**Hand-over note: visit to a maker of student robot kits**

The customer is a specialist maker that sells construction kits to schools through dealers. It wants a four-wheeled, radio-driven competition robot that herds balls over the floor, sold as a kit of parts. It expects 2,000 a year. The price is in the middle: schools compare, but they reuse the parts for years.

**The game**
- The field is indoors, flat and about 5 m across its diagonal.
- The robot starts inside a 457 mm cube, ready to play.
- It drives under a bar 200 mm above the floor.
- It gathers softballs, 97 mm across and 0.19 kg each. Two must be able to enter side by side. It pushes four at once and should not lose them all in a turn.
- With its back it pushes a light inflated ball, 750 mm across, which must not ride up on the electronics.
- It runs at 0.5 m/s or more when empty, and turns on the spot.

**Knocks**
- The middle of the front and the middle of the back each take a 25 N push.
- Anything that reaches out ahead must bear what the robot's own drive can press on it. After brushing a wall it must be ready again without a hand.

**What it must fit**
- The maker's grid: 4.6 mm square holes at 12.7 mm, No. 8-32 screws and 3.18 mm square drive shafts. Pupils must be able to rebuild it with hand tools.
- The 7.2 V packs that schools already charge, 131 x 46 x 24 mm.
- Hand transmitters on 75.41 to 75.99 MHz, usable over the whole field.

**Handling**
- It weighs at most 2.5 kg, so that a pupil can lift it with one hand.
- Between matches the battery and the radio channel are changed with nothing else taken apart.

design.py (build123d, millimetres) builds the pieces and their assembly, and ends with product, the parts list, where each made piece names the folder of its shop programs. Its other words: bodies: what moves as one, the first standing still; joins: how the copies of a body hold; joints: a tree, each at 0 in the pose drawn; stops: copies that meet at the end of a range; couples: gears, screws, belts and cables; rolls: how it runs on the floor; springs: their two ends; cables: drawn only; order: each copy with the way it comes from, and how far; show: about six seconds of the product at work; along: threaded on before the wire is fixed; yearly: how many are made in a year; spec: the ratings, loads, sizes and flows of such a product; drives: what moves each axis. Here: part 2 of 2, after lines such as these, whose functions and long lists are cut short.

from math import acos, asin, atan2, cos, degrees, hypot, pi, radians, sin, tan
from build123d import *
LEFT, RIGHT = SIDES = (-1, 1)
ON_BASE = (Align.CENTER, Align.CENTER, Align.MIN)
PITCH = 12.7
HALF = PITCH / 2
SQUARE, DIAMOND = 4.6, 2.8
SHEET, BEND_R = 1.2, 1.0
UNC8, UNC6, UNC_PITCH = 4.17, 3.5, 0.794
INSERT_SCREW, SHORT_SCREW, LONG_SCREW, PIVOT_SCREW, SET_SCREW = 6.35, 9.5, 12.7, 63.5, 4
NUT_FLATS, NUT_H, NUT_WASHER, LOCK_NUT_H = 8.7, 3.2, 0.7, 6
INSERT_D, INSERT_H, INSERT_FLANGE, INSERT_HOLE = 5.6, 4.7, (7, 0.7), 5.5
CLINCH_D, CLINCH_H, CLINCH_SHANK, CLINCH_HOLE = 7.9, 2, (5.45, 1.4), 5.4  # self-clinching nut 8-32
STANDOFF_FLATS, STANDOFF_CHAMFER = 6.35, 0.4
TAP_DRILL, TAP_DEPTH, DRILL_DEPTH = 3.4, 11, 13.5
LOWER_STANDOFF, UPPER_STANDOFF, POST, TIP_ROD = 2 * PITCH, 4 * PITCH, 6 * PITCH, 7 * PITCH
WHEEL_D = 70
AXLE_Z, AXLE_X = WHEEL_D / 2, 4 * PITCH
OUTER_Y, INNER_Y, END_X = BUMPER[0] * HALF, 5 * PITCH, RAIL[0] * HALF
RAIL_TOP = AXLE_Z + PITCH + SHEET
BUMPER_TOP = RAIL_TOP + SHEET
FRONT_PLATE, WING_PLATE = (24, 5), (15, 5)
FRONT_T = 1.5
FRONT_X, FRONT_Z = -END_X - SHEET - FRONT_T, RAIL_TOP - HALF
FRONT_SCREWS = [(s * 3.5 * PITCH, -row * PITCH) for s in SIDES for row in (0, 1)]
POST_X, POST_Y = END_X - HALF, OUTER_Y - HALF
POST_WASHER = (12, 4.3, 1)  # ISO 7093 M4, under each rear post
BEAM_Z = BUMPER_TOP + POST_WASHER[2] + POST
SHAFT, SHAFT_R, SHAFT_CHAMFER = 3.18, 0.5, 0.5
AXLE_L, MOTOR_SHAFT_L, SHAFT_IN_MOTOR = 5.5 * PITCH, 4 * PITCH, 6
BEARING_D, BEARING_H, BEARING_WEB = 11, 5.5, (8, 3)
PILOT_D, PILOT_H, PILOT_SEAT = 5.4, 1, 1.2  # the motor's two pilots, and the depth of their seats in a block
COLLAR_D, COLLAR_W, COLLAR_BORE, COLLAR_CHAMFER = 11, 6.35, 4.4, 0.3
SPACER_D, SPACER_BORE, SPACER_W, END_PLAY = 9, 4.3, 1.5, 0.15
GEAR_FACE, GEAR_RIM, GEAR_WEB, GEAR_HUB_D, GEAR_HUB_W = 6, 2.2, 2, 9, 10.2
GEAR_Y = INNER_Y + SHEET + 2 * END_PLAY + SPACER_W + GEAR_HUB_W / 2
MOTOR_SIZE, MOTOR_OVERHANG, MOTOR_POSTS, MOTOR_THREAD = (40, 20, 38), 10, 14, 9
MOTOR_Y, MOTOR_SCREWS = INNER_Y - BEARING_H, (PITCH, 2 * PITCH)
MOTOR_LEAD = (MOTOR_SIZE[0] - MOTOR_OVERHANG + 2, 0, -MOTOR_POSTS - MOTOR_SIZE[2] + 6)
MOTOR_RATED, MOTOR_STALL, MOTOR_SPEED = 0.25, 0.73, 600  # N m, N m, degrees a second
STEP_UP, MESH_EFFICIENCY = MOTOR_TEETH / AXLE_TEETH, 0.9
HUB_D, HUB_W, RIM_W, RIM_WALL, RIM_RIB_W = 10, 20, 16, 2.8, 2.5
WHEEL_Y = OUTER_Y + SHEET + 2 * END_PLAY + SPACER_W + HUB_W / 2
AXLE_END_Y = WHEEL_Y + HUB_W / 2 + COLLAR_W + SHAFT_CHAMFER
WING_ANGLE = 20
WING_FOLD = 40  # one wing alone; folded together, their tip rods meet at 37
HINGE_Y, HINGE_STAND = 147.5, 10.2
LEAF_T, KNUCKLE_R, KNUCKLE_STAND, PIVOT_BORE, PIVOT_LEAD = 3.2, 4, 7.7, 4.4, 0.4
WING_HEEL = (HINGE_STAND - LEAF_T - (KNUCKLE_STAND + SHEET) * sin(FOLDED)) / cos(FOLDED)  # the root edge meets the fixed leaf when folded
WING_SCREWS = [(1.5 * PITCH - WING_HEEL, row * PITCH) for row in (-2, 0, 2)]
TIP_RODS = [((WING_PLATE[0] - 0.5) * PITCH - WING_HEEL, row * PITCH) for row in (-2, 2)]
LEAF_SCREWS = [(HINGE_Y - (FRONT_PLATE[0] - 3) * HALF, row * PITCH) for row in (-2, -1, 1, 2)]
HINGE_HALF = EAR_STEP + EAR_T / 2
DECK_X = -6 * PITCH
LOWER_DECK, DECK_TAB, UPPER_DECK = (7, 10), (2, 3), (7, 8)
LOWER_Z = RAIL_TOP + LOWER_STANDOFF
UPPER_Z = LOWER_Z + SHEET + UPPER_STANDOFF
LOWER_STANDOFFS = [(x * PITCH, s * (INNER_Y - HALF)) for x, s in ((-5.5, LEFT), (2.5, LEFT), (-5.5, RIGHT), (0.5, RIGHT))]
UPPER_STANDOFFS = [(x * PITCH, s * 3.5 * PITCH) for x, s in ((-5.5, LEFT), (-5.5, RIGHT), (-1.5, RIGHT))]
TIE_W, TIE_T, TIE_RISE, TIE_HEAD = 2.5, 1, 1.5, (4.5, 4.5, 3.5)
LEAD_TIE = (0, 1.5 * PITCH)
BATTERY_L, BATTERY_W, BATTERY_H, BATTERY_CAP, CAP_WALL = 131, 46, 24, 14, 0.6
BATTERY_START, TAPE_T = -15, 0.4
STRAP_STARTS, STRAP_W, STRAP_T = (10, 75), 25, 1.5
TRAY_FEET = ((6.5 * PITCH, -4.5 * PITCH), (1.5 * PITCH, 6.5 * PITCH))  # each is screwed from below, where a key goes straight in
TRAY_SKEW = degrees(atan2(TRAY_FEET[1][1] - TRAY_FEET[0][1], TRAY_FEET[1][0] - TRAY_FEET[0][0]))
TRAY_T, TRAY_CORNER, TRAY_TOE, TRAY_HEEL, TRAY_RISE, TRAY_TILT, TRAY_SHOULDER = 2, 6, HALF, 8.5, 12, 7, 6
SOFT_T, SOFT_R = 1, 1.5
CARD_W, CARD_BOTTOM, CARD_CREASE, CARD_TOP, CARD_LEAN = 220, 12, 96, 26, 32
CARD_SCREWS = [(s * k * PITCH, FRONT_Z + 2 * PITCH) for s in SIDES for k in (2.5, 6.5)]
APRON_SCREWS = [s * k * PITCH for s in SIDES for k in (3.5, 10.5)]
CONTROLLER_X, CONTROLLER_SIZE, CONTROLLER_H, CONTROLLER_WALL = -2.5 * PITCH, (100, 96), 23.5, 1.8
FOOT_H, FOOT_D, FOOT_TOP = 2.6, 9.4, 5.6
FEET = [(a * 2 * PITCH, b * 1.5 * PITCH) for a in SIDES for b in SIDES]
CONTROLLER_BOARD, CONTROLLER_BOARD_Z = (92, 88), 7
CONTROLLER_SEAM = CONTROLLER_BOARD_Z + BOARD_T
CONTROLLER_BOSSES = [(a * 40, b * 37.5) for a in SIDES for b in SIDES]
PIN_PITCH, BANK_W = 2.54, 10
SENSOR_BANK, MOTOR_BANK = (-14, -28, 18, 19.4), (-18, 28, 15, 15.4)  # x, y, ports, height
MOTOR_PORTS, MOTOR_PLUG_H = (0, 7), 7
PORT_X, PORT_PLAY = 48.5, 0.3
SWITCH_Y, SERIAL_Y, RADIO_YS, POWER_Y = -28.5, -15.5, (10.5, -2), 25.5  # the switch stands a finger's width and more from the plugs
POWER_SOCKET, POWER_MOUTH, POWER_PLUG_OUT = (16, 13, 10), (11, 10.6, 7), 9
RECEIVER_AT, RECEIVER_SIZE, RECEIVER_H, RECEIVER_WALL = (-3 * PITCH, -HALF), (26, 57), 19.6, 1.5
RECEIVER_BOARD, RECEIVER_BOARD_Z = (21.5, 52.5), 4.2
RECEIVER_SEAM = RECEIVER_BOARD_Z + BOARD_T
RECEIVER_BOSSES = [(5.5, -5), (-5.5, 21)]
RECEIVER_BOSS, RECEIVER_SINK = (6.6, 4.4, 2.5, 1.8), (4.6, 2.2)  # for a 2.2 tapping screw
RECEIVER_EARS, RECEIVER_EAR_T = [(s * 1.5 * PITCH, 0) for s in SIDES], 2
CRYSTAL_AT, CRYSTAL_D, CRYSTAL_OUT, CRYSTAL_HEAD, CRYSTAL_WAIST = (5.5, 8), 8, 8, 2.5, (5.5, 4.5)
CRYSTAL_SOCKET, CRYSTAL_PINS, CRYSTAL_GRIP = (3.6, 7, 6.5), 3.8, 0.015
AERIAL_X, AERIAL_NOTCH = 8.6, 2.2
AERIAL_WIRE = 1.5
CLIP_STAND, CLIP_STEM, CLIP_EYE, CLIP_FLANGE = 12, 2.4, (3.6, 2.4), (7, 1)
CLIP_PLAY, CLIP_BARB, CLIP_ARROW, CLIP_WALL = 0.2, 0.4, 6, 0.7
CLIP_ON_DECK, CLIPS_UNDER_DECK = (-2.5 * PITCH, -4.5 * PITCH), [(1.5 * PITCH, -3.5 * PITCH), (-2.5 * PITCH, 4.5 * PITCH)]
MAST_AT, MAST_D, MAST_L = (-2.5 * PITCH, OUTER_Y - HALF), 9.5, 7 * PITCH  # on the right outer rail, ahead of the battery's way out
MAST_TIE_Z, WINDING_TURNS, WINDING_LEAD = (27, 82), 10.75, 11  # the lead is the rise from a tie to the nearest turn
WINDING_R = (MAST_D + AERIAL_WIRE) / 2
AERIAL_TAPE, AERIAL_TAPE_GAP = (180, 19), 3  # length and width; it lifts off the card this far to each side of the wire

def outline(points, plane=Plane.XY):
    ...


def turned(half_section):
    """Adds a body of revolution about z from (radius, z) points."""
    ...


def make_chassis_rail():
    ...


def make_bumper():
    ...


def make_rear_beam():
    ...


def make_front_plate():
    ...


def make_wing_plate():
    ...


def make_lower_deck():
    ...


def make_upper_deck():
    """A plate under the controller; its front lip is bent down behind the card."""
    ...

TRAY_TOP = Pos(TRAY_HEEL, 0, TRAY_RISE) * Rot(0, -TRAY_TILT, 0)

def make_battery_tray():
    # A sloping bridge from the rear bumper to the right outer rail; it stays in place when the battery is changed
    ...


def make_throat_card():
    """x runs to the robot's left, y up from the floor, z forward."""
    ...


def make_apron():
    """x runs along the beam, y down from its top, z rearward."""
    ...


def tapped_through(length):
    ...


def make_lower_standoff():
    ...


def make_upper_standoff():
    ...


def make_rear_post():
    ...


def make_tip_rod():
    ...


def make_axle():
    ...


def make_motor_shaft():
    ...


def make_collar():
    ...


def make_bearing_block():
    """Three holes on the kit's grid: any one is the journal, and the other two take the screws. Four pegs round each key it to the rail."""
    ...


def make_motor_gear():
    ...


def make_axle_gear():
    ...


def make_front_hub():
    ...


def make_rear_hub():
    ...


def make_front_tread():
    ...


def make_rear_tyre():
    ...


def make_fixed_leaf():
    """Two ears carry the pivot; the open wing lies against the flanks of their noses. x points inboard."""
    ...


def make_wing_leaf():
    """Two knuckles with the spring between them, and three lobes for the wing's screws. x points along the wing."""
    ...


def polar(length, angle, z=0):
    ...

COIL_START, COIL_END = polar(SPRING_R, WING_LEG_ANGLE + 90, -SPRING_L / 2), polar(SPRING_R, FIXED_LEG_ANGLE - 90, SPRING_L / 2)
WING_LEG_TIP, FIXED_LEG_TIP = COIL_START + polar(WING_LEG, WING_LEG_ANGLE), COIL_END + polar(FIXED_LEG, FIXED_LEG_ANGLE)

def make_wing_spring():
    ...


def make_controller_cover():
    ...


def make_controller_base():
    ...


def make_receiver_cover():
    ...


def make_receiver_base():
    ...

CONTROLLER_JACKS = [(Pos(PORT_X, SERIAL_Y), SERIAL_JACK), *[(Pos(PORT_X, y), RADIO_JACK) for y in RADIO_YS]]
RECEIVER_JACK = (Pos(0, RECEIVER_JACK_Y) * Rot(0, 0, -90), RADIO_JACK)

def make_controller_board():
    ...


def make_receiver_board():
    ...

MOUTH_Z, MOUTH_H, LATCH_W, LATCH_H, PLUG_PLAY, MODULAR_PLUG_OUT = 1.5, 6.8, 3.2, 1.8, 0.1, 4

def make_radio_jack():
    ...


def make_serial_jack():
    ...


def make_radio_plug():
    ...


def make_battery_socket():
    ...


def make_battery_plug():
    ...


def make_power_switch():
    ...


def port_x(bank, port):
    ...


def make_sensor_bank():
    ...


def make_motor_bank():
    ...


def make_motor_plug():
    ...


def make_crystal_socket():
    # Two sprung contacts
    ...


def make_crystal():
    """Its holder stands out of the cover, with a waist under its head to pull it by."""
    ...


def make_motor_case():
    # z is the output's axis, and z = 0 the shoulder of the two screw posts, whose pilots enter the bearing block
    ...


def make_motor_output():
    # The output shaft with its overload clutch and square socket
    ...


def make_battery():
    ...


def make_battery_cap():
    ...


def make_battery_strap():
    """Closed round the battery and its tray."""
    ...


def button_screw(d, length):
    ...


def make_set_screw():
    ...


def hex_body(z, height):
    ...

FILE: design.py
def make_keps_nut():
    """A nut with a captive toothed washer."""
    with BuildPart() as nut:
        with BuildSketch():
            Circle(4.75)
            with PolarLocations(4.75, 6, start_angle=30):
                Rectangle(1.6, 1.2, mode=Mode.SUBTRACT)
        extrude(amount=NUT_WASHER)
        hex_body(NUT_WASHER, NUT_H)
        Hole(UNC8 / 2)
    return nut.part


def make_lock_nut():
    with BuildPart() as nut:
        Cylinder(NUT_FLATS / 2 - 0.3, LOCK_NUT_H, align=ON_BASE)
        fillet(nut.edges().sort_by(Axis.Z)[-1], 0.8)
        hex_body(0, LOCK_NUT_H - 2)
        Hole(UNC8 / 2)
    return nut.part


def make_insert():
    with BuildPart() as insert:
        Cylinder(INSERT_FLANGE[0] / 2, INSERT_FLANGE[1], align=ON_BASE)
        Cylinder(INSERT_D / 2, INSERT_H, align=(Align.CENTER, Align.CENTER, Align.MAX))
        chamfer(insert.edges().sort_by(Axis.Z)[0], 0.3)
        Hole(UNC8 / 2)
    return insert.part


def make_clinch_nut():
    with BuildPart() as nut:
        Cylinder(CLINCH_D / 2, CLINCH_H, align=ON_BASE)
        Cylinder(CLINCH_SHANK[0] / 2, CLINCH_SHANK[1], align=(Align.CENTER, Align.CENTER, Align.MAX))
        Hole(UNC8 / 2)
    return nut.part


def washer(outside, bore, thickness):
    with BuildPart() as disc:
        Cylinder(outside / 2, thickness, align=ON_BASE)
        Hole(bore / 2)
    return disc.part


def make_cable_tie():
    # Drawn shut through two neighbouring holes of a deck whose face is z = 0
    span, height = PITCH - SQUARE, SHEET + TIE_RISE
    with BuildPart() as tie:
        with BuildSketch(Plane.XZ):
            with Locations((0, height / 2 - SHEET)):
                RectangleRounded(span + 2 * TIE_T, height + 2 * TIE_T, TIE_T)
                Rectangle(span, height, mode=Mode.SUBTRACT)
        extrude(amount=TIE_W / 2, both=True)
        with Locations((0, 0, -SHEET)):
            Box(*TIE_HEAD, align=(Align.CENTER, Align.CENTER, Align.MAX))
    return tie.part


def make_aerial_clip():
    # Its arrowhead snaps into a square hole of a deck whose face is z = 0; its split eye grips the wire, which runs along y
    shank, tip = SQUARE - CLIP_PLAY, -SHEET - CLIP_ARROW
    barb = [(0, tip), (1.5 * CLIP_WALL, tip), (SQUARE / 2 + CLIP_BARB, -SHEET), (SQUARE / 2 + CLIP_BARB - CLIP_WALL, -SHEET), (CLIP_WALL, tip + 1.2), (CLIP_WALL, 0), (0, 0)]
    with BuildPart() as clip:
        Cylinder(CLIP_FLANGE[0] / 2, CLIP_FLANGE[1], align=ON_BASE)
        Box(shank, shank, SHEET / 2, align=(Align.CENTER, Align.CENTER, Align.MAX))
        with BuildSketch(Plane.XZ):
            Polygon(*barb, align=None)
            mirror(about=Plane.YZ)
            Rectangle(CLIP_STEM, CLIP_STAND, align=(Align.CENTER, Align.MIN))
            with Locations((0, CLIP_STAND)):
                Circle(CLIP_EYE[0] / 2)
                Circle(AERIAL_WIRE / 2, mode=Mode.SUBTRACT)
                Rectangle(0.7 * AERIAL_WIRE, CLIP_EYE[0], align=(Align.CENTER, Align.MIN), mode=Mode.SUBTRACT)
        extrude(amount=CLIP_EYE[1] / 2, both=True)
    return clip.part


def make_aerial_mast():
    # A round nylon standoff, tapped No. 8-32 UNC at both ends
    with BuildPart() as mast:
        Cylinder(MAST_D / 2, MAST_L, align=ON_BASE)
        chamfer(mast.edges().filter_by(GeomType.CIRCLE), STANDOFF_CHAMFER)
        with Locations(Pos(0, 0, MAST_L), Rot(180, 0, 0)):
            CounterBoreHole(TAP_DRILL / 2, UNC8 / 2, TAP_DEPTH, DRILL_DEPTH)
    return mast.part


def make_mast_tie():
    # Drawn shut round the mast and the wire, which runs along the mast on its +x side
    slope = degrees(acos((MAST_D - AERIAL_WIRE) / 2 / WINDING_R))
    with BuildPart() as tie:
        for grow, mode in ((TIE_T, Mode.ADD), (0, Mode.SUBTRACT)):
            on_mast, on_wire = polar(MAST_D / 2 + grow, slope), polar(AERIAL_WIRE / 2 + grow, slope) + Vector(WINDING_R, 0)
            with BuildSketch():
                Circle(MAST_D / 2 + grow)
                Polygon((on_mast.X, -on_mast.Y), (on_wire.X, -on_wire.Y), (on_wire.X, on_wire.Y), (on_mast.X, on_mast.Y), align=None)
                with Locations((WINDING_R, 0)):
                    Circle(AERIAL_WIRE / 2 + grow)
            extrude(amount=TIE_W / 2, both=True, mode=mode)
        with Locations(Rot(0, 0, 90) * Pos((MAST_D + TIE_T) / 2, 0) * Rot(0, 90, 0)):
            Box(*TIE_HEAD, align=ON_BASE)
    return tie.part


def make_aerial_tape():
    # Stuck over the wire, which lies along x in the card's crease; the card is on its +z side
    length, width = AERIAL_TAPE
    lean = radians(CARD_LEAN / 2)
    corner = SOFT_R / cos(lean) - SOFT_R
    half = [*[(a * cos(lean), corner - a * sin(lean)) for a in (width / 2, AERIAL_TAPE_GAP)], (AERIAL_WIRE / 2, -AERIAL_WIRE)]
    face = half + [(-y, z) for y, z in reversed(half)]
    with BuildPart() as tape:
        extrude(outline(face + [(y, z - TAPE_T) for y, z in reversed(face)], Plane.YZ), length / 2, both=True)
    return tape.part


def tapping_screw(d, length):
    head_r, head_h = 0.95 * d, 0.83 * d
    with BuildPart() as screw:
        turned([(0, -length), (0.1 * d, -length), (d / 2, 0.8 * d - length), (d / 2, 0), (head_r, 0), (head_r, 0.55 * head_h), (0.65 * head_r, head_h), (0, head_h)])
        with Locations((0, 0, head_h)), PolarLocations(0, 2, angular_range=180):
            Box(d, 0.22 * d, head_h, mode=Mode.SUBTRACT)
    return screw.part


# Where the copies go

def facing(origin, z_dir, x_dir):
    return Plane(origin, x_dir, z_dir).location


def outward(x, y, side):
    """On a shaft's axis, y from the middle; z points away from the robot and x to the rear."""
    return facing((x, side * y, AXLE_Z), (0, side, 0), (1, 0, 0))


def behind(places, grip):
    """The far face of what the screws at these places pass through."""
    return [place * Pos(0, 0, -grip) * Rot(180, 0, 0) for place in places]


def upright(spots, z):
    return [Pos(x, y, z) for x, y in spots]


def on(frame, spots, z=0):
    return [frame * place for place in upright(spots, z)]


FLIP = Rot(180, 0, 0)
AXLES = [(end * AXLE_X, s) for s in SIDES for end in SIDES]
BESIDE_AXLES = [end * AXLE_X + k * PITCH for end in SIDES for k in SIDES]
SHAFTS = AXLES + [(0, s) for s in SIDES]
FRONT = facing((FRONT_X, 0, FRONT_Z), (-1, 0, 0), (0, -1, 0))
CARD = FRONT * Pos(0, -FRONT_Z, 0)
APRON = facing((END_X + SHEET, 0, BEAM_Z), (1, 0, 0), (0, -1, 0))
TRAY = Pos(*TRAY_FEET[0], BUMPER_TOP) * Rot(0, 0, TRAY_SKEW)
SHELF = TRAY * TRAY_TOP * Pos(0, 0, TRAY_T / 2)
BATTERY = SHELF * Pos(BATTERY_START + BATTERY_L / 2, 0, 0)
CONTROLLER = Pos(CONTROLLER_X, 0, UPPER_Z + SHEET)
CONTROLLER_PARTS = CONTROLLER * Pos(0, 0, CONTROLLER_SEAM)
RECEIVER = Pos(*RECEIVER_AT, LOWER_Z + SHEET)
RECEIVER_PARTS = RECEIVER * Pos(0, 0, RECEIVER_SEAM)
PIVOT = {s: Vector(FRONT_X - HINGE_STAND, s * HINGE_Y, FRONT_Z) for s in SIDES}
ALONG_WING = {s: Vector(-cos(radians(WING_ANGLE)), s * sin(radians(WING_ANGLE)), 0) for s in SIDES}
OFF_WING = {s: Vector(sin(radians(WING_ANGLE)), s * cos(radians(WING_ANGLE)), 0) for s in SIDES}
FIXED_LEAF = {s: facing((FRONT_X, s * HINGE_Y, FRONT_Z), (-1, 0, 0), (0, -s, 0)) for s in SIDES}
WING = {s: facing(PIVOT[s] - OFF_WING[s] * KNUCKLE_STAND, OFF_WING[s], ALONG_WING[s]) for s in SIDES}
SPRING = {s: FIXED_LEAF[s] * Pos(0, 0, HINGE_STAND) * Rot(90, 0, 0) for s in SIDES}
MOTOR = {s: outward(0, MOTOR_Y, s) for s in SIDES}
TRAY_NUTS = [Pos(*TRAY_FEET[0], BUMPER_TOP + TRAY_T), Pos(*TRAY_FEET[1], RAIL_TOP + TRAY_T)]
POSTS = [(POST_X, s * POST_Y) for s in SIDES]
TIE = Pos(*LEAD_TIE, LOWER_Z + SHEET)
CLIPS = [Pos(*CLIP_ON_DECK, LOWER_Z + SHEET), *behind(upright(CLIPS_UNDER_DECK, LOWER_Z), 0)]
MAST = Pos(*MAST_AT, RAIL_TOP) * Rot(0, 0, -90)
MAST_TIES = [MAST * Pos(0, 0, z) * Rot(0, 0, 360 * turns) for z, turns in zip(MAST_TIE_Z, (0, WINDING_TURNS))]
CREASE = CARD * Pos(0, CARD_CREASE, -SOFT_R) * Rot(-CARD_LEAN / 2, 0, 0) * Pos(0, 0, SOFT_R)
RADIO_PLUGS = [CONTROLLER_PARTS * CONTROLLER_JACKS[1][0], RECEIVER_PARTS * RECEIVER_JACK[0]]
BATTERY_PLUG = CONTROLLER_PARTS * Pos(PORT_X, POWER_Y)
MOTOR_PLUGS = [CONTROLLER_PARTS * Pos(MOTOR_BANK[0] + port_x(MOTOR_BANK, port), MOTOR_BANK[1], MOTOR_BANK[3]) for port in MOTOR_PORTS]

COLLARS = {
    "inner": [outward(x, GEAR_Y + GEAR_HUB_W / 2, s) * Rot(0, 0, 90 * s) for x, s in SHAFTS],
    "outer": [outward(x, WHEEL_Y + (HUB_W if (x, s) in AXLES else -HUB_W) / 2, s) * Rot(0, 0, 90 * s) for x, s in SHAFTS],
}
SPACERS = {
    "inner": [outward(x, INNER_Y + SHEET + END_PLAY, s) for x, s in SHAFTS],
    "outer": [outward(x, OUTER_Y + SHEET + END_PLAY, s) for x, s in SHAFTS],
}
BEARINGS, LONG_SCREWS, SHORT_SCREWS, NUTS = {}, {}, {}, {}


def bolt(use, places, grip, screws=SHORT_SCREWS):
    screws[use], NUTS[use] = places, behind(places, grip)


def over_rails(y, taken, sides=SIDES):
    spots = [(end * (END_X - k * HALF), s * (y - HALF)) for end in SIDES for s in sides for k in (1, 3)]
    return upright([spot for spot in spots if all(hypot(spot[0] - a, spot[1] - b) > 1 for a, b in taken)], BUMPER_TOP)


for s in SIDES:
    BEARINGS["inner", s] = [outward(x, INNER_Y, s) * FLIP for x in (-AXLE_X, AXLE_X, PITCH)]
    BEARINGS["outer", s] = [outward(x, OUTER_Y, s) * FLIP for x in (-AXLE_X, AXLE_X, -PITCH)]
    bolt(("inner", s), [outward(x, INNER_Y + SHEET, s) for x in BESIDE_AXLES], SHEET + BEARING_H, LONG_SCREWS)
    bolt(("outer", s), [outward(x, OUTER_Y + SHEET, s) for x in (*BESIDE_AXLES, -PITCH, -2 * PITCH)], SHEET + BEARING_H, LONG_SCREWS)
    bolt(("outer rail", s), over_rails(OUTER_Y, POSTS, [s]), 2 * SHEET)
    bolt(("wing", s), on(WING[s], WING_SCREWS, LEAF_T), LEAF_T + SHEET)
    SHORT_SCREWS["rods", s] = on(WING[s], TIP_RODS)
    SHORT_SCREWS["standoffs", s] = behind(upright([spot for spot in LOWER_STANDOFFS if spot[1] * s > 0], RAIL_TOP), SHEET)
bolt("inner rails", over_rails(INNER_Y, TRAY_FEET), 2 * SHEET)
bolt("leaves", [place for s in SIDES for place in on(FIXED_LEAF[s], LEAF_SCREWS, LEAF_T)], LEAF_T + FRONT_T)
bolt("front", on(FRONT, FRONT_SCREWS), FRONT_T + SHEET)
bolt("card", on(CARD, CARD_SCREWS, SOFT_T), SOFT_T + FRONT_T)
bolt("apron", on(APRON, [(x, HALF) for x in APRON_SCREWS], SOFT_T), SOFT_T + SHEET)
bolt("receiver", on(RECEIVER, RECEIVER_EARS, RECEIVER_EAR_T), RECEIVER_EAR_T + SHEET)
SHORT_SCREWS["tray"] = behind(upright(TRAY_FEET, RAIL_TOP), SHEET)
SHORT_SCREWS["lower deck"] = upright(LOWER_STANDOFFS, LOWER_Z + SHEET)
SHORT_SCREWS["under deck"] = behind(upright(UPPER_STANDOFFS, LOWER_Z), 0)
SHORT_SCREWS["upper deck"] = upright(UPPER_STANDOFFS, UPPER_Z + SHEET)
SHORT_SCREWS["under posts"] = behind(upright(POSTS, BUMPER_TOP), 2 * SHEET)
SHORT_SCREWS["beam"] = upright(POSTS, BEAM_Z + SHEET)
SHORT_SCREWS["mast"] = behind([MAST], SHEET)


def spot(place, *point):
    return (place * Pos(*point)).position


def every(uses):
    return [place for places in uses.values() for place in places]


def numbers(piece, *which):
    return [f"{piece}-{k}" for k in which]


def named(piece, uses):
    """The copies' names for each use of a piece."""
    count = iter(range(1, len(every(uses)) + 1))
    return {use: numbers(piece, *[next(count) for _ in places]) for use, places in uses.items()}


if __name__ == "__main__":
    rail, bumper, wing_plate = make_chassis_rail(), make_bumper(), make_wing_plate()
    lower_standoff, upper_standoff, rear_post, tip_rod = make_lower_standoff(), make_upper_standoff(), make_rear_post(), make_tip_rod()
    axle, motor_shaft, collar, bearing_block = make_axle(), make_motor_shaft(), make_collar(), make_bearing_block()
    motor_gear, axle_gear, motor_case, motor_output = make_motor_gear(), make_axle_gear(), make_motor_case(), make_motor_output()
    front_hub, front_tread, rear_hub, rear_tyre = make_front_hub(), make_front_tread(), make_rear_hub(), make_rear_tyre()
    fixed_leaf, wing_leaf, wing_spring = make_fixed_leaf(), make_wing_leaf(), make_wing_spring()
    radio_jack, radio_plug, motor_plug, battery_cap = make_radio_jack(), make_radio_plug(), make_motor_plug(), make_battery_cap()
    battery_strap = make_battery_strap()
    short_screw, long_screw, insert_screw, pivot_screw = (button_screw(UNC8, length) for length in (SHORT_SCREW, LONG_SCREW, INSERT_SCREW, PIVOT_SCREW))
    motor_screw, set_screw, keps_nut, lock_nut = button_screw(UNC6, LONG_SCREW), make_set_screw(), make_keps_nut(), make_lock_nut()
    controller_screw, receiver_screw = tapping_screw(2.9, 16), tapping_screw(2.2, 13)
    insert, clinch_nut, aerial_clip, mast_tie = make_insert(), make_clinch_nut(), make_aerial_clip(), make_mast_tie()
    spacer, post_washer = washer(SPACER_D, SPACER_BORE, SPACER_W), washer(*POST_WASHER)

    assembly = Compound(children=[
        *[Pos(0, s * y, RAIL_TOP - SHEET) * Rot(0, 0, 90 + 90 * s) * rail for y in (INNER_Y, OUTER_Y) for s in SIDES],  # Chassis rail
        *[Pos(end * END_X, 0, RAIL_TOP) * Rot(0, 0, 90 * end) * bumper for end in SIDES],  # Bumper
        FRONT * Pos(-FRONT_PLATE[0] * HALF, -FRONT_PLATE[1] * HALF, -FRONT_T) * make_front_plate(),  # Front plate-1
        Pos(DECK_X, -LOWER_DECK[1] * HALF, LOWER_Z) * make_lower_deck(),  # Lower deck-1
        Pos(DECK_X, -UPPER_DECK[1] * HALF, UPPER_Z) * make_upper_deck(),  # Upper deck-1
        Pos(END_X, 0, BEAM_Z) * Rot(0, 0, 90) * make_rear_beam(),  # Rear beam-1
        TRAY * make_battery_tray(),  # Battery tray-1
        *[place * clinch_nut for place in TRAY_NUTS],  # Clinch nut
        CARD * make_throat_card(),  # Throat card-1
        APRON * make_apron(),  # Apron-1
        *[place * lower_standoff for place in upright(LOWER_STANDOFFS, RAIL_TOP)],  # Lower standoff
        *[place * upper_standoff for place in upright(UPPER_STANDOFFS, LOWER_Z + SHEET)],  # Upper standoff
        *[place * post_washer for place in upright(POSTS, BUMPER_TOP)],  # Post washer
        *[place * rear_post for place in upright(POSTS, BEAM_Z - POST)],  # Rear post
        *[place * bearing_block for place in every(BEARINGS)],  # Bearing block
        *[MOTOR[s] * motor_case for s in SIDES],  # Motor case
        *[MOTOR[s] * motor_output for s in SIDES],  # Motor output
        *[outward(0, MOTOR_Y - SHAFT_IN_MOTOR, s) * motor_shaft for s in SIDES],  # Motor shaft
        *[outward(0, GEAR_Y, s) * motor_gear for s in SIDES],  # Motor gear
        *[outward(x, AXLE_END_Y - AXLE_L, s) * axle for x, s in AXLES],  # Axle
        *[outward(x, GEAR_Y, s) * axle_gear for x, s in AXLES],  # Axle gear
        *[place * spacer for place in every(SPACERS)],  # Spacer
        *[place * collar for place in every(COLLARS)],  # Collar
        *[place * Pos(SHAFT / 2 + SET_SCREW, 0, COLLAR_W / 2) * Rot(0, 90, 0) * set_screw for place in every(COLLARS)],  # Set screw
        *[outward(-AXLE_X, WHEEL_Y, s) * front_hub for s in SIDES],  # Front hub
        *[outward(-AXLE_X, WHEEL_Y, s) * FLIP * front_tread for s in SIDES],  # Front tread
        *[outward(AXLE_X, WHEEL_Y, s) * rear_hub for s in SIDES],  # Rear hub
        *[outward(AXLE_X, WHEEL_Y, s) * rear_tyre for s in SIDES],  # Rear tyre
        *[FIXED_LEAF[s] * fixed_leaf for s in SIDES],  # Fixed leaf
        *[WING[s] * wing_leaf for s in SIDES],  # Wing leaf
        *[WING[s] * Pos(-WING_HEEL, -WING_PLATE[1] * HALF, -SHEET) * wing_plate for s in SIDES],  # Wing plate
        *[place * tip_rod for s in SIDES for place in behind(on(WING[s], TIP_RODS), SHEET)],  # Tip rod
        *[Pos(PIVOT[s]) * Pos(0, 0, HINGE_HALF) * pivot_screw for s in SIDES],  # Pivot screw
        *[SPRING[s] * wing_spring for s in SIDES],  # Wing spring
        *[Pos(PIVOT[s]) * Pos(0, 0, -HINGE_HALF) * FLIP * lock_nut for s in SIDES],  # Lock nut
        CONTROLLER * make_controller_base(),  # Controller base-1
        CONTROLLER * make_controller_cover(),  # Controller cover-1
        CONTROLLER * Pos(0, 0, CONTROLLER_BOARD_Z) * make_controller_board(),  # Controller board-1
        CONTROLLER_PARTS * Pos(*SENSOR_BANK[:2]) * make_sensor_bank(),  # Sensor bank-1
        CONTROLLER_PARTS * Pos(*MOTOR_BANK[:2]) * make_motor_bank(),  # Motor bank-1
        CONTROLLER_PARTS * CONTROLLER_JACKS[0][0] * make_serial_jack(),  # Serial jack-1
        *[CONTROLLER_PARTS * place * radio_jack for place, _ in CONTROLLER_JACKS[1:]],  # Radio jack
        BATTERY_PLUG * make_battery_socket(),  # Battery socket-1
        CONTROLLER_PARTS * Pos(PORT_X, SWITCH_Y) * make_power_switch(),  # Power switch-1
        *[place * insert for place in on(CONTROLLER, FEET, FOOT_TOP)],  # Insert
        *[place * insert_screw for place in behind(on(CONTROLLER, FEET), SHEET)],  # Insert screw
        *[place * FLIP * controller_screw for place in on(CONTROLLER, CONTROLLER_BOSSES, FOOT_H)],  # Controller screw
        RECEIVER * make_receiver_base(),  # Receiver base-1
        RECEIVER * make_receiver_cover(),  # Receiver cover-1
        RECEIVER * Pos(0, 0, RECEIVER_BOARD_Z) * make_receiver_board(),  # Receiver board-1
        RECEIVER_PARTS * RECEIVER_JACK[0] * radio_jack,  # Radio jack-3
        RECEIVER_PARTS * Pos(*CRYSTAL_AT) * make_crystal_socket(),  # Crystal socket-1
        RECEIVER_PARTS * Pos(*CRYSTAL_AT, CRYSTAL_SOCKET[2]) * make_crystal(),  # Crystal-1
        *[place * FLIP * receiver_screw for place in on(RECEIVER, RECEIVER_BOSSES, RECEIVER_SINK[1])],  # Receiver screw

        *[place * radio_plug for place in RADIO_PLUGS],  # Radio plug
        *[place * motor_plug for place in MOTOR_PLUGS],  # Motor plug
        BATTERY_PLUG * make_battery_plug(),  # Battery plug-1
        BATTERY * make_battery(),  # Battery-1
        *[BATTERY * Rot(0, 0, turn) * Pos(BATTERY_L / 2 - BATTERY_CAP, 0, 0) * battery_cap for turn in (0, 180)],  # Battery cap
        *[SHELF * Pos(start, 0, 0) * battery_strap for start in STRAP_STARTS],  # Battery strap
        TIE * make_cable_tie(),  # Cable tie-1
        *[place * aerial_clip for place in CLIPS],  # Aerial clip
        MAST * make_aerial_mast(),  # Aerial mast-1
        *[place * mast_tie for place in MAST_TIES],  # Mast tie
        CREASE * make_aerial_tape(),  # Aerial tape-1
        *[outward(x, INNER_Y + SHEET, s) * motor_screw for s in SIDES for x in MOTOR_SCREWS],  # Motor screw
        *[place * long_screw for place in every(LONG_SCREWS)],  # Long screw
        *[place * short_screw for place in every(SHORT_SCREWS)],  # Short screw
        *[place * keps_nut for place in every(NUTS)],  # Keps nut
    ])


# The product

def thread(male, d, start, end):
    return {"male": male, "d": d, "pitch": UNC_PITCH, "from": start, "to": end}


def made(name, material, finish, **more):
    return name, {"folder": name.lower().replace(" ", "_"), "material": material, "finish": finish, **more}


def bought(name, what, material, finish, grams, **more):
    return name, {"bought": what, "material": material, "finish": finish, "grams": grams, **more}


def bought_screw(name, size, d, length, grams, finish="blackened steel"):
    return bought(name, f"button head socket screw {size}", "steel", finish, grams, threads=[thread(True, d, [0, 0, 0], [0, 0, -length])])


def bought_standoff(name, length, grams):
    spans = [(0, length)] if tapped_through(length) else [(0, TAP_DEPTH), (length, length - TAP_DEPTH)]
    return bought(name, f"hexagon standoff 1/4 x {length / 25.4:g} in, tapped 8-32 at both ends", "aluminium", "aluminium", grams,
                  threads=[thread(False, UNC8, [0, 0, a], [0, 0, b]) for a, b in spans])


MOTOR_UNIT = "continuous-rotation servo gear motor with clutch, 7.2 V 1.5 A, 100 rpm, 0.73 N m"
BATTERY_UNIT = "NiCd battery pack 7.2 V 2 Ah, six sub-C cells"
GREEN, DARK, GREY, YELLOW = "#1f5c38 plastic", "#26282b plastic", "#b4b6bc plastic", "#d99a12 plastic"
PIECES = dict([
    *[made(name, "steel DC01", "zinc steel") for name in ("Chassis rail", "Bumper", "Rear beam", "Lower deck", "Upper deck", "Battery tray")],
    *[made(name, "structural steel S355", "zinc steel") for name in ("Front plate", "Wing plate")],  # flat, and loaded in bending
    made("Throat card", "card", "#ddd6c6 card"),
    made("Apron", "PP", "#55588f plastic"),
    *[made(name, "steel C45", "zinc steel") for name in ("Axle", "Motor shaft")],
    made("Wing spring", "spring steel", "blackened steel"),
    made("Bearing block", "acetal (POM)", "black plastic"),
    *[made(name, "acetal (POM)", GREEN) for name in ("Motor gear", "Axle gear")],
    *[made(name, "ABS", DARK) for name in ("Front hub", "Rear hub")],
    made("Front tread", "TPE", "#1d4a33 plastic"),
    made("Rear tyre", "rubber NR", "#1f6b3e plastic"),
    *[made(name, "PA6-GF30", "black plastic") for name in ("Fixed leaf", "Wing leaf")],
    *[made(name, "ABS", GREY) for name in ("Controller base", "Controller cover")],
    *[made(name, "ABS", YELLOW) for name in ("Receiver base", "Receiver cover")],
    *[made(name, "FR4", "green plastic") for name in ("Controller board", "Receiver board")],
    bought("Motor case", MOTOR_UNIT, "ABS", DARK, 48, threads=[thread(False, UNC6, [x, 0, PILOT_H], [x, 0, -MOTOR_THREAD]) for x in MOTOR_SCREWS]),
    bought("Motor output", MOTOR_UNIT, "acetal (POM)", GREEN, 4),
    bought("Battery", BATTERY_UNIT, "PVC", "#171d40 plastic", 310),
    bought("Battery cap", BATTERY_UNIT, "PVC", "black plastic", 3),
    bought("Battery strap", "hook-and-loop strap 25 x 200 mm", "fabric", "#2b2d30 paint", 3, flexible=True),
    bought("Sensor bank", "raised socket strip 3 x 18, 2.54 mm, 3 A", "PBT-GF30", "black plastic", 9),
    bought("Motor bank", "raised socket strip 3 x 15, 2.54 mm, 3 A, 42 contacts, the ninth place blind and without tails", "PBT-GF30", "black plastic", 7),
    bought("Radio jack", "modular jack 4P4C", "PBT-GF30", "black plastic", 2),
    bought("Serial jack", "modular jack 6P6C", "PBT-GF30", "black plastic", 2.5),
    bought("Battery socket", "polarised two-pole battery socket 15 A", "PA6", "white plastic", 2),
    bought("Power switch", "slide switch 5 A 28 V", "PA6", "black plastic", 1.5),
    bought("Crystal socket", "two-pole crystal socket, 3.8 mm", "PBT-GF30", "black plastic", 0.3),
    bought("Crystal", "plug-in receiver crystal for channel 61 (75.41 MHz), 74.955 MHz third overtone, in a holder with a grip", "ABS", "#e08a14 plastic", 1),
    bought("Radio plug", "modular plug 4P4C of a handset cable, wired reversed (1-4, 2-3)", "PC", YELLOW, 1),
    bought("Motor plug", "three-pin plug 2.54 mm, 3 A", "PBT-GF30", "black plastic", 0.4),
    bought("Battery plug", "polarised two-pole battery plug 15 A", "PA6", "white plastic", 2),
    bought_standoff("Lower standoff", LOWER_STANDOFF, 1.6),
    bought_standoff("Upper standoff", UPPER_STANDOFF, 4),
    bought_standoff("Rear post", POST, 6.4),
    bought_standoff("Tip rod", TIP_ROD, 7.6),
    bought("Collar", "shaft collar 7/16 x 1/4 in for 1/8 in square bar, tapped 8-32", "steel", "zinc steel", 3.6,
           threads=[thread(False, UNC8, [COLLAR_D / 2, 0, COLLAR_W / 2], [COLLAR_BORE / 2, 0, COLLAR_W / 2])]),
    bought("Spacer", "nylon washer 4.3 x 9 x 1.5", "PA6", "black plastic", 0.08),
    bought_screw("Short screw", "8-32 x 3/8 in, with locking patch", UNC8, SHORT_SCREW, 1.3),
    bought_screw("Long screw", "8-32 x 1/2 in", UNC8, LONG_SCREW, 1.6),
    bought_screw("Insert screw", "8-32 x 1/4 in, with locking patch", UNC8, INSERT_SCREW, 1.1),
    bought_screw("Pivot screw", "8-32 x 2-1/2 in", UNC8, PIVOT_SCREW, 5.8, "zinc steel"),
    bought_screw("Motor screw", "6-32 x 1/2 in, with locking patch", UNC6, LONG_SCREW, 1),
    bought("Set screw", "socket set screw 8-32 x 5/32 in, with locking patch", "steel", "blackened steel", 0.2, threads=[thread(True, UNC8, [0, 0, 0], [0, 0, -SET_SCREW])]),
    bought("Keps nut", "nut with toothed washer 8-32", "steel", "zinc steel", 1.4, threads=[thread(False, UNC8, [0, 0, 0], [0, 0, NUT_WASHER + NUT_H])]),
    bought("Lock nut", "nylon-insert nut 8-32", "steel", "zinc steel", 1.7, threads=[thread(False, UNC8, [0, 0, 0], [0, 0, LOCK_NUT_H])]),
    bought("Insert", "flanged knurled brass insert 8-32", "brass", "brass", 0.6, threads=[thread(False, UNC8, [0, 0, INSERT_FLANGE[1]], [0, 0, -INSERT_H])]),
    bought("Post washer", "large plain washer 4.3 x 12 x 1", "steel", "blackened steel", 0.8),
    bought("Clinch nut", "self-clinching nut 8-32", "steel", "zinc steel", 0.7, threads=[thread(False, UNC8, [0, 0, CLINCH_H], [0, 0, -CLINCH_SHANK[1]])]),
    bought("Cable tie", "cable tie 2.5 x 100, trimmed", "PA6", "black plastic", 0.15, flexible=True),
    bought("Aerial clip", "push-in stand-off wire clip, 12 mm high, for a 4.6 mm hole and 1.5 mm wire", "PA6", "black plastic", 0.2),
    bought("Aerial mast", "round nylon standoff 3/8 x 3.5 in, tapped 8-32 at both ends", "PA6", "black plastic", 6.8,
           threads=[thread(False, UNC8, [0, 0, a], [0, 0, b]) for a, b in ((0, TAP_DEPTH), (MAST_L, MAST_L - TAP_DEPTH))]),
    bought("Mast tie", "cable tie 2.5 x 100, trimmed", "PA6", "black plastic", 0.15, flexible=True),
    bought("Aerial tape", "cloth adhesive tape 19 mm", "fabric", "#a9a9a6 paint", 0.7),
    ("Controller screw", {"bought": "TAPPING 2.9x16"}),
    ("Receiver screw", {"bought": "TAPPING 2.2x13"}),
])

SHORT, LONG, NUT = named("Short screw", SHORT_SCREWS), named("Long screw", LONG_SCREWS), named("Keps nut", NUTS)
BEARING, COLLAR, GRUB, SPACER = named("Bearing block", BEARINGS), named("Collar", COLLARS), named("Set screw", COLLARS), named("Spacer", SPACERS)
WORD, COPY = {LEFT: "left", RIGHT: "right"}, {LEFT: 1, RIGHT: 2}
WHEELS = [(f"{WORD[s]} {end} wheel", f"{end.title()} hub-{COPY[s]}", f"{end.title()} {cover}-{COPY[s]}") for s in SIDES for end, cover in (("front", "tread"), ("rear", "tyre"))]
CONTROLLER_SOCKETS = ["Sensor bank-1", "Motor bank-1", "Serial jack-1", "Radio jack-1", "Radio jack-2", "Battery socket-1", "Power switch-1"]
RECEIVER_SOCKETS = ["Radio jack-3", "Crystal socket-1"]
UP, DOWN, AHEAD, ASTERN = (0, 0, 1), (0, 0, -1), (-1, 0, 0), (1, 0, 0)


def on_shaft(k):
    return [names[where][k] for names in (COLLAR, GRUB, SPACER) for where in ("inner", "outer")]


BODIES, JOINTS, COUPLES, STOPS = {"frame": []}, [], [], []
for s in SIDES:
    k, motor, wing = COPY[s], f"{WORD[s]} motor", f"{WORD[s]} wing"
    BODIES[motor] = [f"Motor output-{k}", f"Motor shaft-{k}", f"Motor gear-{k}", *on_shaft(len(AXLES) + k - 1)]
    BODIES[wing] = [f"Wing plate-{k}", f"Wing leaf-{k}", *numbers("Tip rod", 2 * k - 1, 2 * k), *SHORT["wing", s], *NUT["wing", s], *SHORT["rods", s]]
    JOINTS.append({"name": motor, "type": "hinge", "on": "frame", "moves": motor, "at": [0, s * GEAR_Y, AXLE_Z], "axis": [0, 1, 0]})
    JOINTS.append({"name": wing, "type": "hinge", "on": "frame", "moves": wing, "at": list(PIVOT[s]), "axis": [0, 0, s], "range": [0, WING_FOLD]})
    STOPS.append({"joint": wing, "at": 0, "between": [f"Wing leaf-{k}", f"Fixed leaf-{k}"]})
    STOPS.append({"joint": wing, "at": WING_FOLD, "between": [f"Wing plate-{k}", f"Fixed leaf-{k}"]})
for k, ((x, s), (wheel, hub, cover)) in enumerate(zip(AXLES, WHEELS)):
    BODIES[wheel] = [f"Axle-{k + 1}", f"Axle gear-{k + 1}", hub, cover, *on_shaft(k)]
    JOINTS.append({"name": wheel, "type": "hinge", "on": "frame", "moves": wheel, "at": [x, s * GEAR_Y, AXLE_Z], "axis": [0, -1, 0]})
for s in SIDES:
    k, motor = COPY[s], f"{WORD[s]} motor"
    COUPLES.append({"follows": motor, "drive": f"{WORD[s]} rear wheel", "ratio": 1 / STEP_UP, "between": [f"Motor gear-{k}", f"Axle gear-{2 * k}"]})
    COUPLES.append({"follows": f"{WORD[s]} front wheel", "drive": motor, "ratio": STEP_UP, "between": [f"Axle gear-{2 * k - 1}", f"Motor gear-{k}"]})


def put(copies, way=None, travel=30, **more):
    return {"put": [copies] if isinstance(copies, str) else copies, **({"from": list(way), "travel": travel} if way else {}), **more}


def opposite(way):
    return [-v for v in way]


def bolted(use, way, screws=SHORT):
    return [put(screws[use], way, 15), put(NUT[use], opposite(way), 10)]


def group(name, *steps):
    return {"group": name, "steps": list(steps)}


def on_side(names, s, places=SHAFTS):
    return [name for name, (_, side) in zip(names, places) if side == s]


ORDER = []
for s in SIDES:
    k, out, inboard = COPY[s], (0, s, 0), (0, -s, 0)
    mast = [put("Aerial mast-1", UP), put(SHORT["mast"], DOWN)] if s == RIGHT else []
    ORDER += [
        group(f"{WORD[s]} inner rail", put(f"Chassis rail-{k}"), put(numbers("Lower standoff", 2 * k - 1, 2 * k), UP), put(SHORT["standoffs", s], DOWN),
              put(BEARING["inner", s], inboard), *bolted(("inner", s), out, LONG),
              put([f"Motor case-{k}", f"Motor output-{k}"], inboard), put(numbers("Motor screw", 2 * k - 1, 2 * k), out)),
        group(f"{WORD[s]} outer rail", put(f"Chassis rail-{k + 2}"), *mast, put(BEARING["outer", s], inboard), *bolted(("outer", s), out, LONG)),
        group(f"{WORD[s]} wing", put(f"Wing plate-{k}"), put(f"Wing leaf-{k}", OFF_WING[s]), *bolted(("wing", s), OFF_WING[s]),
              put(f"Wing spring-{k}", (spot(SPRING[s], *COIL_START) - spot(SPRING[s], *WING_LEG_TIP)).normalized()),
              put(f"Fixed leaf-{k}", -ALONG_WING[s]), put(f"Pivot screw-{k}", UP, 70), put(f"Lock nut-{k}", DOWN, 12)),
    ]
# Each shaft's inner collar is set on the bench, and is the shoulder on which its gear and spacer stop
SHAFT_PARTS = [*zip(numbers("Axle", 1, 2, 3, 4), numbers("Axle gear", 1, 2, 3, 4)), *zip(numbers("Motor shaft", 1, 2), numbers("Motor gear", 1, 2))]
for k, ((_, s), (shaft, gear)) in enumerate(zip(SHAFTS, SHAFT_PARTS)):
    ORDER.append(group(f"shaft {k + 1}", put(shaft), put(COLLAR["inner"][k], (0, s, 0), 50), put(GRUB["inner"][k], DOWN, 10),
                       put(gear, (0, -s, 0), 35), put(SPACER["inner"][k], (0, -s, 0))))
ORDER += [group(wheel, put(hub), put(cover, (0, s, 0))) for (_, s), (wheel, hub, cover) in zip(AXLES, WHEELS)]
ORDER += [
    group("controller board", put("Controller board-1"), put(CONTROLLER_SOCKETS, UP)),
    group("controller", put("Controller base-1"), put(numbers("Insert", 1, 2, 3, 4), UP), put("@controller board", UP),
          put("Controller cover-1", UP), put(numbers("Controller screw", 1, 2, 3, 4), DOWN)),
    group("receiver board", put("Receiver board-1"), put(RECEIVER_SOCKETS, UP)),
    group("receiver", put("Receiver base-1"), put("@receiver board", UP), put("Receiver cover-1", UP), put(numbers("Receiver screw", 1, 2), DOWN)),
    group("lower deck", put("Lower deck-1"), put("@receiver", UP), *bolted("receiver", UP),
          put("Aerial clip-1", UP, 10), put(numbers("Aerial clip", 2, 3), DOWN, 10)),
    group("card", put("Throat card-1"), put("Aerial tape-1", ASTERN)),
    group("electronics", put("Upper deck-1"), put(numbers("Upper standoff", 1, 2, 3), DOWN), put(SHORT["upper deck"], UP),
          put("@controller", UP), put(numbers("Insert screw", 1, 2, 3, 4), DOWN), put("@lower deck", DOWN, 60), put(SHORT["under deck"], DOWN)),
    group("battery tray", put("Battery tray-1"), put(numbers("Clinch nut", 1, 2), UP, 5)),
    group("rear beam", put("Rear beam-1"), put("Apron-1", ASTERN), *bolted("apron", ASTERN)),
    put(numbers("Bumper", 1, 2)),
    *[put(f"@{WORD[s]} inner rail", DOWN, 70) for s in SIDES],
    *bolted("inner rails", UP),
]
for s in SIDES:
    out = (0, s, 0)
    ORDER += [put(shaft, out, 60) for shaft in on_side([f"@shaft {k + 1}" for k in range(len(SHAFTS))], s)]
    ORDER += [put(f"@{WORD[s]} outer rail", out, 45), *bolted(("outer rail", s), UP)]
ORDER += [put(SHORT["under posts"], DOWN), put(numbers("Post washer", 1, 2), UP), put(numbers("Rear post", 1, 2), UP)]
ORDER += [put("Front plate-1", AHEAD, 60), *bolted("front", AHEAD)]
for s in SIDES:
    out = (0, s, 0)
    ORDER += [
        put(on_side(SPACER["outer"], s), out), *[put("@" + wheel, out) for wheel, *_ in on_side(WHEELS, s)],
        put(on_side(COLLAR["outer"], s), out, 15), put(on_side(GRUB["outer"], s), DOWN, 10),
    ]
ORDER += [
    put("@electronics", UP, 70), put(SHORT["lower deck"], UP), put("@card", AHEAD, 60), *bolted("card", AHEAD),
    put("Radio plug-1", ASTERN, 15), put("Radio plug-2", (0, -1, 0), 15), put(numbers("Motor plug", 1, 2), UP, 10),
    put(["Cable tie-1", *numbers("Mast tie", 1, 2)], in_place="tied"),
    put("@rear beam", UP, 90), put(SHORT["beam"], UP),
    # A hinge is pinned with its spring slack; the free leg is hooked into the front plate, and the wing levers the leaf home and winds the spring
    *[put(f"@{WORD[s]} wing", AHEAD) for s in SIDES], *bolted("leaves", AHEAD),
    *[step for s in SIDES for step in (put(numbers("Tip rod", 2 * COPY[s] - 1, 2 * COPY[s]), -OFF_WING[s]), put(SHORT["rods", s], OFF_WING[s]))],
    put("@battery tray", path=[[0, 0, 16], list(polar(200, TRAY_SKEW))]), put(SHORT["tray"], DOWN),
    # The crystal and the battery go in last, the way they are changed between matches; the battery slides along its tray
    put("Crystal-1", path=[[0, 0, 15], [0, -80, 0]]),
    put(["Battery-1", "Battery cap-1", "Battery cap-2"], path=[[0, 0, 3], list(spot(SHELF, 200, 0, 0) - SHELF.position)]),
    put(numbers("Battery strap", 1, 2), in_place="tied"), put("Battery plug-1", ASTERN, 15),
]


def cable(d, colour, points, leaves, arrives):
    """A cable on the frame, through the points, that leaves and arrives along the given directions."""
    points = [Vector(p) for p in points]
    ways = [Vector(leaves), *[(b - here).normalized() + (here - a).normalized() for a, here, b in zip(points, points[1:], points[2:])], Vector(arrives)]
    return {"d": d, "finish": colour, "through": [["frame", list(p), list(w.normalized())] for p, w in zip(points, ways)]}


def under_tie(across, way):
    """Three points that draw a wire against the deck where the tie holds it."""
    return [spot(TIE, across, step * way * 7, TIE_RISE / 2 + abs(step)) for step in (-1, 0, 1)]


def through_clip(place):
    return [spot(place, 0, along, CLIP_STAND) for along in (5, 0, -5)]


def winding():
    """Up through the mast's lower tie, round the mast, and up through its upper tie."""
    (low, high), full, steps = MAST_TIE_Z, 360 * WINDING_TURNS, round(8 * WINDING_TURNS) - 4
    lead = [(0, -TIE_W / 2), (0, TIE_W / 2), (11, 0.52 * WINDING_LEAD), (45, 0.86 * WINDING_LEAD)]
    turns = [(90 + 45 * k, low + WINDING_LEAD + (high - low - 2 * WINDING_LEAD) * k / steps) for k in range(steps + 1)]
    way = [*[(angle, low + z) for angle, z in lead], *turns, *[(full - angle, high - z) for angle, z in reversed(lead)]]
    return [spot(MAST, *polar(WINDING_R, angle, z)) for angle, z in way]


MOTOR_WIRE, BATTERY_WIRE, RADIO_CABLE = 1.3, 2.2, 3.6
LEAD_WAYS = {
    LEFT: [(-59, 32, 165), (-44, 44, 160), (-30, 56, 145), (-16, 59, 116), (-5, 47, 93), *under_tie(-2, -1), (6, 3, 79), (16, 0, 77), (23, -2, 68), (32, -5, 55), (43, -9, 45), (41, -12, 36.5)],
    RIGHT: [(-42, 32, 164), (-30, 44, 159), (-22, 56, 145), (-11, 61, 116), (-1, 49, 93), *under_tie(2, -1), (8, 6, 79), (17, 6, 77), (24, 8, 68), (32, 10, 55), (43, 12, 45), (41, 12, 36.5)],
}
CABLES = []
for s, plug in zip(SIDES, MOTOR_PLUGS):
    for k, colour in ((-1, "white plastic"), (0, "#d2491c plastic"), (1, "black plastic")):
        beside = Vector(1, 1, 0) * k * MOTOR_WIRE
        ends = spot(plug, 0, k * PIN_PITCH, MOTOR_PLUG_H), spot(MOTOR[s], *MOTOR_LEAD) + Vector(0, k * MOTOR_WIRE, 0)
        CABLES.append(cable(MOTOR_WIRE, colour, [ends[0], *[Vector(p) + beside for p in LEAD_WAYS[s]], ends[1]], UP, AHEAD))
ALONG_BATTERY = spot(BATTERY, 1, 0, 0) - BATTERY.position
for k, colour in ((-1, "#b3171d plastic"), (1, "black plastic")):
    start, end = spot(BATTERY_PLUG, POWER_PLUG_OUT, 2.5 * k, POWER_SOCKET[2] / 2), spot(BATTERY, BATTERY_L / 2, -2.5 * k, BATTERY_H / 2)
    CABLES.append(cable(BATTERY_WIRE, colour, [start, start + Vector(9, 4, -9), (30 + 2 * k, 52 + 2 * k, 118), end + Vector(-5, 13, 11), end], ASTERN, -ALONG_BATTERY))
RADIO_ENDS = [spot(plug, MODULAR_PLUG_OUT, 0, MOUTH_Z + MOUTH_H / 2) for plug in RADIO_PLUGS]
RADIO_WAY = [(41, 1, 133), (52, -22, 116), (39, -50, 105), (4, -60, 110), (-20, -66, 102), (-36, -58, 89)]
CABLES.append(cable(RADIO_CABLE, "#e6b800 plastic", [RADIO_ENDS[0], *RADIO_WAY, RADIO_ENDS[1]], ASTERN, (0, 1, 0)))
AERIAL_START = spot(RECEIVER_PARTS, AERIAL_X, 2 - RECEIVER_BOARD[1] / 2, AERIAL_WIRE / 2 + 0.2)
AERIAL_LOOP = [(-32, -72, 86), (-31, -88, 79), (-24, -99, 68), (-10, -103, 60.5), (6, -103, 60), (18, -98, 66), (25, -86, 70), (26.5, -72, 67), (21, -60, 63.5)]
AERIAL_WAY = [
    AERIAL_START + Vector(0, -5, 0), AERIAL_START + Vector(-1, -13, 3), *through_clip(CLIPS[0]), *AERIAL_LOOP,
    *through_clip(CLIPS[1]), (14, -25, 61), (-27, 37, 60), *through_clip(CLIPS[2]), spot(MAST, 10, 0, 17), *winding(),
    spot(MAST_TIES[1], 7.5, 0, 6), spot(MAST_TIES[1], 14, -1, 9), spot(MAST_TIES[1], 24, -4, 6), (-88, 106, 105), (-99, 105, 98.5), (-103, 98, 96.5),
    *[spot(CREASE, x * AERIAL_TAPE[0], 0, -AERIAL_WIRE / 2) for x in (-0.5, -0.48, 0.5)],
]
CABLES.append(cable(AERIAL_WIRE, "#d8b40a plastic", [AERIAL_START, *AERIAL_WAY], (0, -1, 0), (0, -1, 0)))

STALL_PUSH = 2 * MOTOR_STALL / STEP_UP / (WHEEL_D / 2000)
WING_TIP = {s: spot(WING[s], WING_PLATE[0] * PITCH - WING_HEEL, 0, 0) for s in SIDES}
TIP_PUSH = STALL_PUSH * WHEEL_Y / hypot(WING_TIP[LEFT].X, WING_TIP[LEFT].Y)

product = {
    "name": "Herding robot from a perforated-steel competition kit",
    "yearly": 2000,
    "pieces": PIECES,
    "bodies": BODIES,
    "joins": [
        *[[cover, hub, "press"] for _, hub, cover in WHEELS],  # stretched into the rim's well
        *[[name, "Controller base-1", "press"] for name in numbers("Insert", 1, 2, 3, 4)],  # knurled and set in with heat
        *[[name, "Controller board-1", "solder"] for name in CONTROLLER_SOCKETS],
        *[[name, "Receiver board-1", "solder"] for name in RECEIVER_SOCKETS],
        *[[name, "Battery tray-1", "press"] for name in numbers("Clinch nut", 1, 2)],
        # The radio and battery plugs are held by their own latches, the crystal and the motor plugs by sprung contacts
        ["Crystal-1", "Crystal socket-1", "press"],
        ["Radio plug-1", "Radio jack-1", "press"], ["Radio plug-2", "Radio jack-3", "press"], ["Battery plug-1", "Battery socket-1", "press"],
        *[[name, "Motor bank-1", "press"] for name in numbers("Motor plug", 1, 2)],
        *[[cap, "Battery-1", "glue"] for cap in numbers("Battery cap", 1, 2)],  # the pack comes with its caps shrunk on
        ["Cable tie-1", "Lower deck-1", "tie"],
        *[[clip, "Lower deck-1", "snap"] for clip in numbers("Aerial clip", 1, 2, 3)],
        *[[tie, "Aerial mast-1", "tie"] for tie in numbers("Mast tie", 1, 2)],
        ["Aerial tape-1", "Throat card-1", "glue"],
        *[[strap, held, "tie"] for strap in numbers("Battery strap", 1, 2) for held in ("Battery-1", "Battery tray-1")],
    ],
    "joints": JOINTS,
    "stops": STOPS,
    "couples": COUPLES,
    "springs": [{"copy": f"Wing spring-{COPY[s]}", "from": ["frame", list(spot(SPRING[s], *FIXED_LEG_TIP))],
                 "to": [f"{WORD[s]} wing", list(spot(SPRING[s], *WING_LEG_TIP))]} for s in SIDES],
    # Each motor drives both wheels of its side through its gear; the drive is listed at the rear wheel, which the others follow
    "drives": [{"joint": f"{WORD[s]} rear wheel", "by": [f"Motor case-{COPY[s]}", f"Motor output-{COPY[s]}"],
                "rated": MOTOR_RATED * MESH_EFFICIENCY / STEP_UP, "peak": MOTOR_STALL * MESH_EFFICIENCY / STEP_UP, "speed": MOTOR_SPEED * STEP_UP} for s in SIDES],
    "rolls": {"along": [-1, 0, 0], "wheels": [[wheel, cover] for wheel, _, cover in WHEELS]},
    # Battery rail, 7.2 V, 4 A: pack, red and black lead, battery plug, power switch, self-resetting fuse, motor ports.
    # Left and right motor, 1.5 A each at stall: driver in the motor's case; three-wire lead (ground, 7.2 V, pulse) from motor ports 1 and 8.
    # Logic rail, 5 V, 0.2 A: regulator on the controller board; feeds both processors, the sensor ports and, by the handset cable, the receiver.
    # Receiver, 8 mA: its pulse train, 0 to 5 V, goes back through the handset cable to jack Rx 1; the aerial, 1 m of solid wire, is soldered to its board.
    # The handset cable is reversed: 5 V, pulses and ground lie on pins 1, 2 and 3 at the controller, and on 4, 3 and 2 at the receiver.
    # There are no brakes, encoders or stop button: the power switch cuts the drives, and the pulses stop when the radio is lost.
    "cables": CABLES,
    "order": ORDER,
    # The wings have no drive: a wall or a hand folds them, and their springs open them again
    "show": [
        {"move": {"roll": 400}, "seconds": 2},
        {"move": {"left wing": WING_FOLD - 4, "right wing": WING_FOLD - 4}, "seconds": 1.2},
        {"move": {"left wing": 0, "right wing": 0}, "seconds": 0.6},
        {"move": {"roll": 0}, "seconds": 2},
    ],
    "spec": {
        "grams": 2050,  # an estimate from the kit's parts
        "volts": 7.2,
        # With both motors stalled: the push at the throat and at the rear beam, and the force on a wing's tip in a turn.
        # A goal's corner in the funnel presses a wing on to its open stop; a wall outside folds it against its spring, on to the other stop.
        # The wings are the kit's thin plates: they bear that force, but from about twice as much, well under a hand's full force, they bend for good.
        "loads": [{"on": "Front plate-1", "newtons": STALL_PUSH, "way": list(ASTERN), "at": [FRONT_X, 0, FRONT_Z]},
                  {"on": "Rear beam-1", "newtons": STALL_PUSH, "way": list(AHEAD), "at": [END_X + SHEET, 0, BEAM_Z]},
                  {"on": "Wing plate-1", "newtons": TIP_PUSH, "way": list(OFF_WING[LEFT]), "at": list(WING_TIP[LEFT])},
                  {"on": "Wing plate-2", "newtons": TIP_PUSH, "way": list(-OFF_WING[RIGHT]), "at": list(WING_TIP[RIGHT])}],
    },
}
